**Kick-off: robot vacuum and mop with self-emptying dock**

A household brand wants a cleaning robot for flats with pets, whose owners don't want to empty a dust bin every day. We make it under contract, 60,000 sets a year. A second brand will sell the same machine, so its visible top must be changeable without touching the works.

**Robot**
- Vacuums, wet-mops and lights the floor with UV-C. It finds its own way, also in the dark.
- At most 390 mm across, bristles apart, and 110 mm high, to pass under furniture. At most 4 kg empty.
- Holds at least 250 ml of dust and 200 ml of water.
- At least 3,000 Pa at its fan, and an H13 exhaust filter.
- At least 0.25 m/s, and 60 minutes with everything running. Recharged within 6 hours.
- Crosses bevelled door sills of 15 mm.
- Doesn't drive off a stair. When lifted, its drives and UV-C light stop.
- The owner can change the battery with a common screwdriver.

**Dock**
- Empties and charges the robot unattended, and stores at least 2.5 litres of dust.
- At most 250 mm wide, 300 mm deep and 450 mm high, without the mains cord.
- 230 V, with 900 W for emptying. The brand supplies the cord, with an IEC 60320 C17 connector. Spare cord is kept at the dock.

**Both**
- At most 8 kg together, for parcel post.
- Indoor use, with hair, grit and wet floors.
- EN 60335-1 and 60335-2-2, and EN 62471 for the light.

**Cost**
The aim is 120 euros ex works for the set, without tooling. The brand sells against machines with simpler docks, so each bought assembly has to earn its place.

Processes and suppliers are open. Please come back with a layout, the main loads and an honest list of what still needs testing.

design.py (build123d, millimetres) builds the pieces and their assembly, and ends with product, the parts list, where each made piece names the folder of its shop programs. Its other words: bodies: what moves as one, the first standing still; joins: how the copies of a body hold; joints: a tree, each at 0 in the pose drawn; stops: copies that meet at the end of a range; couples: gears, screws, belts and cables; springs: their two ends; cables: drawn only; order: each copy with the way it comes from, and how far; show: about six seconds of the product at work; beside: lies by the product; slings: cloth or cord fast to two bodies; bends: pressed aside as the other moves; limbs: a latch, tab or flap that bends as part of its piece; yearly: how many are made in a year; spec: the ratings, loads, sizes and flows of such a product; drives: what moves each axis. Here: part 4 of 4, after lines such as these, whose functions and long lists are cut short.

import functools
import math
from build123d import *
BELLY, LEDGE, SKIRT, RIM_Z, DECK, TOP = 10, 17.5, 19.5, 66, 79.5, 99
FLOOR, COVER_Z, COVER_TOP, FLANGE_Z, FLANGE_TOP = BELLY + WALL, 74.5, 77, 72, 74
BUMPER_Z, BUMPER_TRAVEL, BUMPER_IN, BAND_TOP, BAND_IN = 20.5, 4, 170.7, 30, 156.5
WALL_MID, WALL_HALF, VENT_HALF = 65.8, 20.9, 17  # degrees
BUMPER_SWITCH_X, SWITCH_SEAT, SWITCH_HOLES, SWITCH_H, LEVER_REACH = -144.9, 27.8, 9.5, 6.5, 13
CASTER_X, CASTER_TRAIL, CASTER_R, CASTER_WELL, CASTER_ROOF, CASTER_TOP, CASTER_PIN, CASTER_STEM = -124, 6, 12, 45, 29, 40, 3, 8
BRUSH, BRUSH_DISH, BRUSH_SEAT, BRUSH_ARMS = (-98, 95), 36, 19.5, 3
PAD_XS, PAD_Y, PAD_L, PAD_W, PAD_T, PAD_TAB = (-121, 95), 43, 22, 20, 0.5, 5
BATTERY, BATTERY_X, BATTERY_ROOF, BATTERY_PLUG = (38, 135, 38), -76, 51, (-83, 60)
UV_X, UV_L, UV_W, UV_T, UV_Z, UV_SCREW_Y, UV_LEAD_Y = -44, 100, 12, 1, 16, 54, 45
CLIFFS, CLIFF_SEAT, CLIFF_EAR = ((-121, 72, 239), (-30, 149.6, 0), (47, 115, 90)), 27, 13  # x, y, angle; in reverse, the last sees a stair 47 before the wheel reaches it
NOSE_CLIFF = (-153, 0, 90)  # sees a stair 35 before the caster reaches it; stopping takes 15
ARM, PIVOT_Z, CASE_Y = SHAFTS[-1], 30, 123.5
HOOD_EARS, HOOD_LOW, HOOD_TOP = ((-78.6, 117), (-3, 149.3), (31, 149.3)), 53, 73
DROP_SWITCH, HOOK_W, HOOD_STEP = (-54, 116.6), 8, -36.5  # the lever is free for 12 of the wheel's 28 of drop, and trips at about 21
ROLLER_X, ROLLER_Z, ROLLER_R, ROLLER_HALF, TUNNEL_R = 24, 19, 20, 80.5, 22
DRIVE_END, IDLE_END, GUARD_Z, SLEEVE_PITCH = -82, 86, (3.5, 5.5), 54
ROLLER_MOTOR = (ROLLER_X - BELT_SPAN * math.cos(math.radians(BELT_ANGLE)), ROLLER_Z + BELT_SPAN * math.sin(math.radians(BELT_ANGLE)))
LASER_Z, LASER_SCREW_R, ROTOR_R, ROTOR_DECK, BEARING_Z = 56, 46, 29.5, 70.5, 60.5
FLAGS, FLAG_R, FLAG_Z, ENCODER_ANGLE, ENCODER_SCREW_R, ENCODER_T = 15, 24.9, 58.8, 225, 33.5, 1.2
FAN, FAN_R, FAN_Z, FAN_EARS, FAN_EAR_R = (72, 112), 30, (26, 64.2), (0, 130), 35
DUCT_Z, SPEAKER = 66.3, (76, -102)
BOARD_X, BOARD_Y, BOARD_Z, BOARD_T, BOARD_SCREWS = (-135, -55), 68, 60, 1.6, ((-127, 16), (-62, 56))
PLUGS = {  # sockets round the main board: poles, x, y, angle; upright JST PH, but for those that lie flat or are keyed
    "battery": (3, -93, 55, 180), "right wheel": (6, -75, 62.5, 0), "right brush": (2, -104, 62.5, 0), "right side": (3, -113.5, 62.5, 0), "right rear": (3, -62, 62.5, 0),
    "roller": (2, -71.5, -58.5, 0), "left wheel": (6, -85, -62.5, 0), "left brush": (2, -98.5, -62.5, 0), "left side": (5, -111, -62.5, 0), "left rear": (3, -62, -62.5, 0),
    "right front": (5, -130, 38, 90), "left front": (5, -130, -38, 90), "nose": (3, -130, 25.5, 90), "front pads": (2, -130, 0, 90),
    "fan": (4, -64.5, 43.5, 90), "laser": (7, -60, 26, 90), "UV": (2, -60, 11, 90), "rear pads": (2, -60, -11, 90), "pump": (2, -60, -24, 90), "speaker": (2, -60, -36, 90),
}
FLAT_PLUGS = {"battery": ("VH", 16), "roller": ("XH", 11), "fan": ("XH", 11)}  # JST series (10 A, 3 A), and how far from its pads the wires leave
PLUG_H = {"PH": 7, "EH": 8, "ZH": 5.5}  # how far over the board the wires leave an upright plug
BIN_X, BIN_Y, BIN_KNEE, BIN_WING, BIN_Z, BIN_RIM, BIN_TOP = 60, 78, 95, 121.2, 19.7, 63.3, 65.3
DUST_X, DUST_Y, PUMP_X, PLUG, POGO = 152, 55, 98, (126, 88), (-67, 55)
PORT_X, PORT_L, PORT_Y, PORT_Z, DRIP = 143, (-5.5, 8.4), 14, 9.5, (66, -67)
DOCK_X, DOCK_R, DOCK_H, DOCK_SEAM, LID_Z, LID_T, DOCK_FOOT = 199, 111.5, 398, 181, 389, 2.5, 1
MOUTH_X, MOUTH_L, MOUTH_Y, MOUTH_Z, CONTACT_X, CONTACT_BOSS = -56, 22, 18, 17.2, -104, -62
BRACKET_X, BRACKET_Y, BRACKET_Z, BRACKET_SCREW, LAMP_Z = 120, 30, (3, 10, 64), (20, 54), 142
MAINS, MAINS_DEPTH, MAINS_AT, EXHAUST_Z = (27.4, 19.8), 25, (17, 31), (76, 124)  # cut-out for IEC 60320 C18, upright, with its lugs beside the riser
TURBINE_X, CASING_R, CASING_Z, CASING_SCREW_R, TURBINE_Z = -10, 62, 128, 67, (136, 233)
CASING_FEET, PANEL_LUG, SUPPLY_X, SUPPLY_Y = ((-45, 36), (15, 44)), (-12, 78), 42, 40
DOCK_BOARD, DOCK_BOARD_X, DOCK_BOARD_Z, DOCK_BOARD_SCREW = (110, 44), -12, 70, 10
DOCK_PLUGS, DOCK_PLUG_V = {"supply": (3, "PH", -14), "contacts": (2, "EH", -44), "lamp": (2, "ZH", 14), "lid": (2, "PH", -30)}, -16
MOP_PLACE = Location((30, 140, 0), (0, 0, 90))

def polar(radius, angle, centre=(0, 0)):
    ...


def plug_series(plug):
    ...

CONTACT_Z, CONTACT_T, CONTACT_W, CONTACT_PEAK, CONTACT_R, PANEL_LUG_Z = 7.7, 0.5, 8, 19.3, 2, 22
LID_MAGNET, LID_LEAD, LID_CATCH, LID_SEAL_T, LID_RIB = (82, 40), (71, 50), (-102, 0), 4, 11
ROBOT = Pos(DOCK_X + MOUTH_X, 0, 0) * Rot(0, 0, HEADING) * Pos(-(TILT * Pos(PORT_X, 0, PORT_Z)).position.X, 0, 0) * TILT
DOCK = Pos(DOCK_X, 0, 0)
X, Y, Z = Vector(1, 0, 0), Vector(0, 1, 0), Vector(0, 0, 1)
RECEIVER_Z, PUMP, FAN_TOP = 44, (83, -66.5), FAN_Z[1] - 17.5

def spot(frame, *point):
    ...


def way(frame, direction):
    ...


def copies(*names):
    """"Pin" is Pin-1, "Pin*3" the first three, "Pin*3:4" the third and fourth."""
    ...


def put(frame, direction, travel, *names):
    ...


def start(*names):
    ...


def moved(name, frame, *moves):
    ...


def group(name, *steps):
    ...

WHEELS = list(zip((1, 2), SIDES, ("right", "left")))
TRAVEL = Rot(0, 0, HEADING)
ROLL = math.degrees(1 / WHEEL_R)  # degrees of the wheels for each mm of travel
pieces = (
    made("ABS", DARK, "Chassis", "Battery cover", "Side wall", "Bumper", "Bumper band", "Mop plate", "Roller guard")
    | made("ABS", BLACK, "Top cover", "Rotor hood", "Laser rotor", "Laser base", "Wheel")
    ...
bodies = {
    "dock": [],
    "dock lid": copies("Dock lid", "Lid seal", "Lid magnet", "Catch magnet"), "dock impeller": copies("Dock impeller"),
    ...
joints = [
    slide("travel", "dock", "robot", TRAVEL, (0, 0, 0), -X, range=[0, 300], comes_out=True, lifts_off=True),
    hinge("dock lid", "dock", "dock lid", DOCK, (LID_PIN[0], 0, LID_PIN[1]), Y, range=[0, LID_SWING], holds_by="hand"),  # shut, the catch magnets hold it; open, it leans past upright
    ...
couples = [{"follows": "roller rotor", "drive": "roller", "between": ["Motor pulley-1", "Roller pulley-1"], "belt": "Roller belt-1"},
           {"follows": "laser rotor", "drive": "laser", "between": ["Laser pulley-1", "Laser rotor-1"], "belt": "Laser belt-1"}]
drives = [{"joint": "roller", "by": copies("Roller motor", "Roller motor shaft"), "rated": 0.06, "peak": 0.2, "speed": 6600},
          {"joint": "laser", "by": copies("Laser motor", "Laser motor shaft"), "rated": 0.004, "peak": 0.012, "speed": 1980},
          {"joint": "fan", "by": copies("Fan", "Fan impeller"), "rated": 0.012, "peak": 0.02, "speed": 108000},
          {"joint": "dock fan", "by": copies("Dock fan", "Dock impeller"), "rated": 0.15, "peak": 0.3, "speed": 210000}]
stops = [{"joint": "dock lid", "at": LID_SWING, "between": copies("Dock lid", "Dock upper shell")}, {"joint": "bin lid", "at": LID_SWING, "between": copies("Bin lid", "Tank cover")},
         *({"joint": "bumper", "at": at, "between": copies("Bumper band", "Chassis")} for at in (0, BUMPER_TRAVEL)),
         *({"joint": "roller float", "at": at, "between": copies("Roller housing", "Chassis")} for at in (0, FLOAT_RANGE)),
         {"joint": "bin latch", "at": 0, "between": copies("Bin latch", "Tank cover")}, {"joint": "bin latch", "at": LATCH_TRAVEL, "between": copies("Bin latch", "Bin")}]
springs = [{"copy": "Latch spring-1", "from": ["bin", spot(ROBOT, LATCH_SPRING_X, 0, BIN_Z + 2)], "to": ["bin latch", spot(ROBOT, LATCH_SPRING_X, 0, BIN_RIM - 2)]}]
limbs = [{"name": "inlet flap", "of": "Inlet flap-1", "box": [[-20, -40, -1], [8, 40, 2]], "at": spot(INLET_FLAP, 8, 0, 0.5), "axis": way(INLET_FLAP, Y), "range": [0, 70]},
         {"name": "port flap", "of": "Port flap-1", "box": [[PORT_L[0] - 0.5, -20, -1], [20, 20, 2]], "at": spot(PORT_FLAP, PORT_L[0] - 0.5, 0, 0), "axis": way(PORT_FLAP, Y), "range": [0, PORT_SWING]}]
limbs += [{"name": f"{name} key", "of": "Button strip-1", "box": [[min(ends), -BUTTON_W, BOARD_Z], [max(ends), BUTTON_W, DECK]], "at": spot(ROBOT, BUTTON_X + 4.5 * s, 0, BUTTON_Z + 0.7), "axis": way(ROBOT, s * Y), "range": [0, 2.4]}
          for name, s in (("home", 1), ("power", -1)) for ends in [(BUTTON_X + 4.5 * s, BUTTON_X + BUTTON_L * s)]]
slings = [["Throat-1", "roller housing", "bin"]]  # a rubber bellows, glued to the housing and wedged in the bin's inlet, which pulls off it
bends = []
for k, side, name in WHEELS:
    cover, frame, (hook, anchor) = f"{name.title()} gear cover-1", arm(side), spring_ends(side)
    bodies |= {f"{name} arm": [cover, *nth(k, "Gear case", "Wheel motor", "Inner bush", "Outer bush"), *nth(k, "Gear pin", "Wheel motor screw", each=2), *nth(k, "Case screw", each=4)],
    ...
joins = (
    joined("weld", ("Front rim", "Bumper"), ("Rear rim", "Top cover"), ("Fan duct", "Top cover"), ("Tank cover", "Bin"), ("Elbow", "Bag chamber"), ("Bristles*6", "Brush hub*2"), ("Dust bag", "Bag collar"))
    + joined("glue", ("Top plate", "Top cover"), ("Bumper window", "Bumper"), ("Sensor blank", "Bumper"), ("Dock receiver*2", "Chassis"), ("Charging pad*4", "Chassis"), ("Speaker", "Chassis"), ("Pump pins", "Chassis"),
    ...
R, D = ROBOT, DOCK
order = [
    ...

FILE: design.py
    group("roller unit", start("Drive case"), put(R, -Y, 20, "Pulley bearing outer", "Pulley bearing inner"), put(R, Y, 20, "Roller motor", "Roller motor shaft"), put(R, -Y, 20, "Roller motor screw*2", "Motor pulley"),
          put(R, -Y, 25, "Roller pulley"), put(R, -Y, 15, "Roller belt"), put(R, -Y, 10, "Belt cover"), put(R, -Y, 10, "Belt screw*2"), put(R, Y, 30, "Roller housing"), put(R, -Y, 25, "Drive screw*2"), put(R, X, 10, "Throat")),
    group("roller", start("Roller tube"), *(put(R, Y, 170, f"Roller sleeve*{k}:{k}") for k in (1, 2, 3)), put(R, -Y, 15, "Drive plug"), put(R, Y, 15, "Idle plug"), put(R, Y, 15, "Roller pin"), put(R, Y, 15, "Bearing cap")),
    group("guard", start("Roller guard"), put(R, -Z, 5, "Guard lip")),
    group("laser head", start("Laser rotor"), put(R, -Z, 12, "Laser bearing outer", "Laser bearing inner"), put(R, Z, 20, "Rangefinder"), put(R, Z, 20, "Rangefinder screw*2"), put(R, Z, 25, "Rotor hood")),
    group("laser", start("Laser base"), put(R, Z, 15, "Laser coupler"), put(R, -Z, 15, "Laser motor", "Laser motor shaft"), put(R, -Z, 10, "Laser encoder"), put(R, -Z, 10, "Encoder screw"),
          put(R, Z, 15, "Laser motor screw*2", "Laser pulley"), put(R, Z, 20, "@laser head"),
          {"put": ["Laser belt-1"], "in_place": "wound"}, put(R, Z, 30, "Turret cap"), put(R, -Z, 25, "Cap screw*4")),
    group("top", start("Top cover"), put(R, -Z, 50, "@laser"), put(R, -Z, 15, "Laser screw*4", "Fan duct"), put(R, -Z, 5, "Duct gasket", "Fan gasket"), put(R, Z, 15, "Rear rim", "Button strip"), put(R, Z, 25, "Top plate")),
    group("bumper", start("Bumper"), put(R, -X, 20, "Bumper window"), put(R, -Y, 20, "Sensor blank"), put(R, Z, 10, "Front rim")),
    group("hatch", start("Battery cover"), put(R, Z, 5, "Quartz window", "Battery pad")),
    group("filter frame", start("Filter frame"), put(R, Z, 6, "Filter mesh")),
    group("bin lid", start("Bin lid"), put(R, -Z, 15, "HEPA filter", "Bin magnet*3:4"), put(R, -Z, 8, "Filter foam")),
    group("tank cover", start("Tank cover"), put(R, Z, 10, "Bin seal", "Bin magnet*2"), put(R, Z, 20, "@bin lid"), put(R, Y, 180, "Lid rod"), put(R, -Z, 14, "@filter frame")),
    group("bin", start("Bin"), put(R, Z, 50, "Pump", "Latch spring"), put(R, -X, 8, "Pump pads"), moved("Inlet flap", R, 20 * X, 45 * Z), put(R, -Z, 15, "Port flap"), put(R, Z, 30, "Bin latch"),
          put(R, Z, 20, "@tank cover"), put(R, Z, 10, "Fill plug")),
    group("robot", start("Chassis"), put(R, -Z, 50, "Charging pad*4", "Battery plug", "UV board"), put(R, -Z, 20, "UV screw*2"),
          put(R, Z, 70, "Speaker", "Cliff sensor*7", "Wall sensor", "Pump pins", "Bumper spring*2"), put(R, Z, 60, "Sensor screw*8"), put(R, -X, 10, "Dock receiver*2"),
          put(R, -Z, 40, "@caster"), put(R, Z, 40, "Caster washer"), put(R, Z, 40, "Caster screw"), *(put(R, Z, 70, f"Brush motor*{k}:{k}", f"Brush shaft*{k}:{k}") for k in (1, 2)), put(R, Z, 60, "Brush motor screw*4"),
          put(R, Z, 80, "@right arm"), put(R, Z, 80, "@left arm"), put(R, Z, 60, "Right hood", "Left hood"), put(R, Z, 55, "Hood screw*6", "Wheel spring*2"),
          *(put(R, Z, 50, f"Switch*{k}:{k}", f"Switch lever*{k}:{k}") for k in (1, 2, 3, 4)), put(R, Z, 55, "Switch screw*8"),
          put(R, Z, 75, "@roller unit"), moved("Pivot clip*2", R, 0.5 * Z, -12.5 * X, 60 * Z), put(R, Z, 60, "Clip screw*2"),
          *(put(R, Vector(*polar(1, s * WALL_MID)), 20, f"Side wall*{k}:{k}") for k, s, _ in WHEELS), put(R, Z, 60, "Wall screw*4"), put(R, Z, 55, "Fan", "Fan impeller"), put(R, Z, 60, "Fan screw*2"),
          put(R, Z, 20, "Main board"), put(R, Z, 20, "Board screw*4"), put(R, X, 130, "@bin"), put(R, Z, 40, "@top"), put(R, -Z, 65, "Cover screw*8", "Battery"),
          put(R, -X, 180, "@bumper"), put(R, -Z, 25, "Bumper band"), put(R, -Z, 15, "@hatch"), put(R, -Z, 20, "Band screw*8", "Hatch screw*4"),
          moved("@roller", R, 3.7 * Y, -45 * Z), put(R, -Z, 25, "@guard"), put(R, -Z, 15, "@right brush"), put(R, -Z, 15, "@left brush"), put(R, -Z, 20, "Brush screw*2")),
    group("mop", start("Mop plate"), put(MOP_PLACE, -Z, 5, "Mop cloth"), *(put(MOP_PLACE, s * Y, 5, f"Mop button*{k}:{k}") for k, s, _ in WHEELS)),
    group("recess wall", start("Recess wall"), put(D, -X, 5, "Beacon pane*2"), put(D, X, 10, "Dock board"), put(D, X, 10, "Dock board screw*2")),
    group("duct cover", start("Duct cover"), put(D, Z, 5, "Channel gasket")),
    group("chamber", start("Bag chamber"), put(D, X, 40, "Elbow"), put(D, Z, 10, "Pot magnet"), put(D, Z, 12, "Magnet screw")),
    group("bag", start("Bag collar"), put(D, -X, 5, "Dust bag"), put(D, X, 5, "Collar seal")),
    group("dock lid", start("Dock lid"), put(D, -Z, 16, "Lid seal", "Lid magnet", "Catch magnet")),
    start("Dock lower shell"), put(D, -Z, 25, "Dock contact*2"), put(D, -Z, 15, "Contact screw*2"), put(D, -Z, 8, "Dock base*2"), put(D, -Z, 8, "@duct cover"), put(D, -Z, 12, "Base screw*12", "Foot*4"),
    put(D, X, 20, "Dock lamp", "Cord bracket"), put(D, X, 30, "Bracket screw*2", "Mains inlet"), put(D, Z, 170, "Power module"), put(D, Z, 175, "@recess wall"), put(D, Z, 170, "Floor screw*4", "Riser"),
    put(D, Z, 20, "Mouth seal"), put(D, Z, 70, "Motor casing"), put(D, Z, 120, "Casing screw*4", "Lower mount"), put(D, Z, 115, "Silencer"), put(D, Z, 110, "Dock fan", "Dock impeller"), put(D, Z, 20, "Upper mount"),
    put(D, Z, 150, "Dock upper shell"), put(D, Z, 160, "@chamber"), put(D, Z, 10, "Lid switch"), put(D, Z, 165, "Chamber screw*4", "Fan filter"), put(D, Z, 160, "@bag"), put(D, Z, 20, "@dock lid"),
    *(put(D, s * Y, 10.2, f"Lid pin*{k}:{k}") for k, s, _ in WHEELS), put(TRAVEL, -X, 150, "@robot"), put(D, Z, 30, "@mop"),
]


def at_work(travel, turns, **more):
    """The robot so far out of the dock, after its brushes have made so many turns."""
    rolled = {"travel": travel, "right wheel": travel * ROLL, "left wheel": travel * ROLL, "caster roll": travel * math.degrees(1 / CASTER_R)}
    return rolled | {name: 360 * turns for name in ("right brush", "left brush", "roller", "laser", "fan")} | {k.replace("_", " "): v for k, v in more.items()}


def cable(d, colours, frame, body, points, end=None):
    """Cores side by side, one of each colour, through points of a frame; the last point lies on the body named as end."""
    points = [Vector(p) for p in points]
    ways = [(points[min(k + 1, len(points) - 1)] - points[max(k - 1, 0)]).normalized() for k in range(len(points))]
    owners, colours, across = [body] * (len(points) - 1) + [end or body], colours.split(), [X + Y]
    for w in ways:
        across.append((across[-1] - w * across[-1].dot(w)).normalized())
    return [{"d": d, "finish": "clear silicone" if colour == "hose" else colour + " rubber",
             "through": [[o, spot(frame, *(p + a * d * (k - (len(colours) - 1) / 2))), way(frame, w)] for o, p, w, a in zip(owners, points, ways, across[1:])]} for k, colour in enumerate(colours)]


def lead(plug, d, colours, *points, side=1, end=None):
    _, x, y, angle = PLUGS[plug]
    mouth = (*polar(FLAT_PLUGS[plug][1], angle - 90, (x, y)), BOARD_Z + BOARD_T + 4) if plug in FLAT_PLUGS else (x, y, BOARD_Z + BOARD_T + PLUG_H[plug_series(plug)])
    return cable(d, colours, ROBOT, "robot", [mouth, *((x, side * y, z) for x, y, z in points)], end)


def dock_lead(plug, d, colours, *points):
    _, series, u = DOCK_PLUGS[plug]
    y, z = -u, DOCK_BOARD_Z + DOCK_PLUG_V
    return cable(d, colours, DOCK, "dock", [(DOCK_BOARD_X + PLUG_H[series], y, z), (DOCK_BOARD_X + 12, y, z - 1), *points])


# Robot: battery 14.4 V -> 10 A blade connector in its well -> JST VH -> main board: 10 A fuse (4.3 A running, 9.4 A with all at their peaks), then the main switch, a MOSFET that the power key
#   or a dock closes and the controller holds; off, nothing draws current. Behind it: 5 V 3 A converter, 3.3 V 0.8 A regulator, the battery's gauge divider, and the CN3764 charger (16.8 V 1.2 A),
#   which either pair of pads feeds with 24 V and which works without the controller.
#   14.4 V: wheel motors (a DRV8871 each, 2 A peak) by the wheel leads, which also carry the encoders; roller motor (2.5 A) and brush motors (0.4 A), each by a MOSFET with a shunt that shows a jam;
#   pump and UV-C board (a MOSFET each) by their own leads; fan (2.1 A, own driver, PWM and tacho). 5 V: laser motor (MOSFET), rangefinder through the coupler, loudspeaker amplifier.
#   3.3 V: laser encoder, cliff, wall and dock sensors, bumper and wheel-drop switches, all to the controller. No brakes, no stop button: a dropped wheel
#   opens its switch's contact to ground, and gates on the board then hold the inputs of the wheel, roller and brush drivers and of the UV-C MOSFET low, whatever the controller does.
#   The dock's beacons bring the robot before it; while it backs in, the laser keeps the two dark panes in view.
# Dock: inlet 230 V 4 A -> power module (fuse, relay) -> fan motor; its 24 V 1.2 A -> dock board -> contacts, beacons and lamp. The lid switch lies in the relay's control line.
LASER_LOOP = ((-55, 25, 70), (-52.7, 22, 61), (-52, 20, 46), (-49, 8, 33), (-47, -14, 28), (-42, -28, 33), (-36, -18, 41), (-36, 0, 45))  # about 115 of loose lead, to plug in with the cover lifted
leads = [
    *(cable(d, colour, ROBOT, "robot", [(x + u, y, z) for x, y, z in ((-93, 71, 66), (-93, 76, 65.5), (-92, 80, 61), (-89, 75, 56.8), (-85, 66, 56.8), (*BATTERY_PLUG, BATTERY_ROOF + 3))])
      for d, colour, u in ((2, "red", 3.8), (1, "white", 0), (2, "black", -3.8))),
    lead("fan", 1.4, "red black yellow blue", (-48, 46, 66), (-38, 58, 66), (-10, 76, 63), (32, 90, 56), (45, 94, 41), (57.2, 100.1, 36)),
    lead("laser", 1, "red black", *((x, y + 5, z) for x, y, z in LASER_LOOP), (-37, 16, 46), (-37, 24.8, 48)),
    lead("laser", 1, "red black white", *LASER_LOOP, (-24, 5, 50), (-7, 2, 51), (-1, 0, 53.5), (0, 0, LASER_Z + 3)),
    lead("laser", 0.8, "red black yellow", *((x, y - 4, z) for x, y, z in LASER_LOOP), (-28, -10, 50), (*polar(FLAG_R + 2, ENCODER_ANGLE), LASER_Z - ENCODER_T)),
    lead("UV", 1, "red black", (-55, 11, 69), (-52.7, 11, 60), (-51, 14, 50), (-46, 38, 32), (UV_X, UV_LEAD_Y, 24), (UV_X, UV_LEAD_Y, UV_Z + UV_T)),
    lead("roller", 1.5, "red black", (-68, -73.5, 66), (-58, -72, 66), (-46, -58, 57), (-33, -32, 47), (-22, -24, 41), (ROLLER_MOTOR[0], DRIVE_END + 50, ROLLER_MOTOR[1]), end="roller housing"),
    lead("nose", 1, "red black white", (-134, 20, 70.5), (-140, 13, 68.5), (-148, 6, 58), (-153, 1, 42), (*NOSE_CLIFF[:2], CLIFF_SEAT + 4)),
    lead("pump", 1.2, "red black", (-53, -32, 70.5), (-36, -52, 69), (-10, -66, 64), (40, -67, 57), (BIN_X - 3, *POGO)),
    lead("speaker", 1, "red black", (-52, -46, 70.5), (-34, -66, 69), (-10, -78, 64), (40, -88, 60), (64, -95, 46), (*SPEAKER, FLOOR + 11)),
    lead("left side", 1, "red black white green", (-110, 70, 70), (-104, 100, 67), (-84, 124, 63), (-71, 137, 59), (-60, 148, 58), (-46, 154.4, 57), side=-1),
    cable(1.2, "red black", ROBOT, "bin", [(BIN_X + 3.6, *POGO), (71, -67, 54), (77, -66.5, BIN_Z + 26)]),
    cable(3, "hose", ROBOT, "bin", [(88, -70, BIN_Z + 26), (90, -70, 56), (PUMP_X + 1, -70, 61.2), (108, -72, 54), (112, -76, BIN_Z + 4)]),
    cable(3, "hose", ROBOT, "bin", [(70, -67, 38), (66.5, -67, 33), (*DRIP, 26), (*DRIP, BIN_Z)]),
    cable(2.2, "brown", DOCK, "dock", [(BRACKET_X - MAINS_DEPTH, 19, 38), (88, 21.5, 38), (76, 26, 38), (SUPPLY_X + 19, 26, 38)]),
    cable(2.2, "blue", DOCK, "dock", [(BRACKET_X - MAINS_DEPTH, 19, 24), (88, 22.5, 24.5), (76, 26, 28), (SUPPLY_X + 19, 26, 30)]),
    cable(2.2, "brown blue", DOCK, "dock", [(SUPPLY_X, 20, 50), (34, 24, 72), (8, 31, 98), (-1, 42, 114), (-7, 48, 125), (TURBINE_X, 48, 132), (TURBINE_X, 48, 144), (TURBINE_X, 44, 158), (TURBINE_X, 36, 166)]),
    dock_lead("supply", 1.4, "red black yellow", (10, 14, 44), (SUPPLY_X - 19, 14, 40)),
    dock_lead("lamp", 1, "red black", (5, -16, 60), (2, -20, 84), (-1, -18, 116), (-10, -16, 125.8), (-24, -14, 126), (-72, -6, 125), (-96, 0, 136), (-107.4, 0, LAMP_Z)),
    dock_lead("lid", 1.2, "white black", (4, 33, 60), (2, 62, 90), (50, 66, 180), (71, 50, 260), (*LID_LEAD, 370), (*LID_LEAD, 386), (73, 46, 391), (78, 40, 390)),
    dock_lead("contacts", 1.6, "red", (3, 50, 42), (0, 58, 20), (-1, 58, 12), (-10, 57, 8), (-44, 48, 8), (CONTACT_BOSS + 5, PAD_Y, CONTACT_Z)),
    dock_lead("contacts", 1.6, "black", (4, 34, 38), (0, -30, 28), (0, -54, 21), (-1, -58, 12), (-10, -57, 8), (-44, -48, 8), (CONTACT_BOSS + 5, -PAD_Y, CONTACT_Z)),
]

for _, side, name in WHEELS:
    tab, (tail, nose) = (PAD_L - PAD_T) / 2, ("red", "black")[::side]  # nose first, the robot meets the dock's contacts the other way round
    leads += [
        lead(f"{name} wheel", 1.1, "red black orange blue white", (-76, 67.5, 71), (-70, 72, 69), (-65, 75, 56), (-58, 77, 42), (-55.5, 80, 33), (-ARM, CASE_Y - 36.3, PIVOT_Z), side=side, end=f"{name} arm"),
        lead(f"{name} wheel", 1, "yellow black", (-82, 71, 71), (-84, 88, 66), (-72, 101, 60), (-58, 107, 57), (DROP_SWITCH[0], DROP_SWITCH[1] - 5, HOOD_LOW + 3), side=side),
        lead(f"{name} brush", 1.2, "red black", (-101, 70, 70), (-99, 84, 67), (BRUSH[0], BRUSH[1] - 3, 55), side=side),
        lead(f"{name} side", 1, "red black white", (-113, 71, 70), (-108, 101, 66), (-86, 126, 60), (-72, 139, 56), (-58, 148.5, 52), (-38, 149.6, 42), (*CLIFFS[1][:2], CLIFF_SEAT + 4), side=side),
        lead(f"{name} rear", 1, "red black white", (-55, 66.5, 71), (-36, 73, 69), (-10, 85, 65), (28, 97, 57), (39, 98.5, 47), (45.5, 104, 38), (*CLIFFS[2][:2], CLIFF_SEAT + 4), side=side),
        lead(f"{name} front", 1, "red black white", (-132, 47, 70), (-134, 60, 62), (-127, 69, 45), (*CLIFFS[0][:2], CLIFF_SEAT + 4), side=side),
        lead(f"{name} front", 1, "yellow black", (-135, 42, 69.5), (-138.5, 48, 60), (-136.5, 54, 42), (BUMPER_SWITCH_X + 5, 54, SWITCH_SEAT + 4), side=side),
        lead(f"{name} front", 0.8, "red black white", (-137, 38, 69.5), (-148, 38, 63), (-156.5, 37, 53), (-160.5, 30, 47), (-161, 23, 44.5), (-160.3, 17.5, RECEIVER_Z), side=side),
        lead("front pads", 1.6, nose, (-135, 3, 70), (-138, 8, 60), (-135, 22, 50), (-132, 38, 34), (PAD_XS[0] - tab, PAD_Y, BELLY + 5.5), side=side),
        lead("rear pads", 1.6, tail, (-53, 9 if side > 0 else 20, 71), (-43, 44, 71), (-10, 59, 63), (34, 53, 58), (52, 41, 46), (53.5, 39, 26), (61, 39, 16), (PAD_XS[1] - tab, PAD_Y, BELLY + 5), side=side),
    ]
cables = [core for cores in leads for core in cores]

product = {
    "name": "Robot vacuum and mop with self-emptying dock", "yearly": 60000,
    "pieces": pieces, "bodies": bodies, "joins": joins, "joints": joints, "stops": stops, "couples": couples, "drives": drives, "springs": springs, "bends": bends, "slings": slings, "limbs": limbs, "cables": cables, "order": order,
    "beside": copies("Mop plate", "Mop cloth", "Mop button*2"),
    "show": [{"move": at_work(260, 1.5), "seconds": 2, "light": True}, {"move": at_work(260, 1.7, bumper=BUMPER_TRAVEL), "seconds": 0.3}, {"move": at_work(0, 3, bumper=0), "seconds": 1.8},
             {"move": {"dock fan": 720, "port flap": 70}, "seconds": 0.5}, {"move": {"dock lid": 90, "port flap": 0}, "seconds": 0.8}, {"move": {"dock lid": 0}, "seconds": 0.6}],
    "spec": {"grams": 6900, "volts": 230, "watts": 900,  # 3.4 kg for the robot and 3.5 kg for the dock, both estimates
             "flows": [{"of": "air", "in": spot(ROBOT, ROLLER_X + 24, 0, 30), "out": spot(ROBOT, FAN[0] - 6, FAN[1] + FAN_R, FAN_Z[1] - 10), "open": {"inlet flap": 70}},
                       {"of": "air", "in": spot(DOCK, MOUTH_X, 0, MOUTH_Z - 4), "out": spot(DOCK, DOCK_R - 1, 0, sum(EXHAUST_Z) / 2)}]},
}
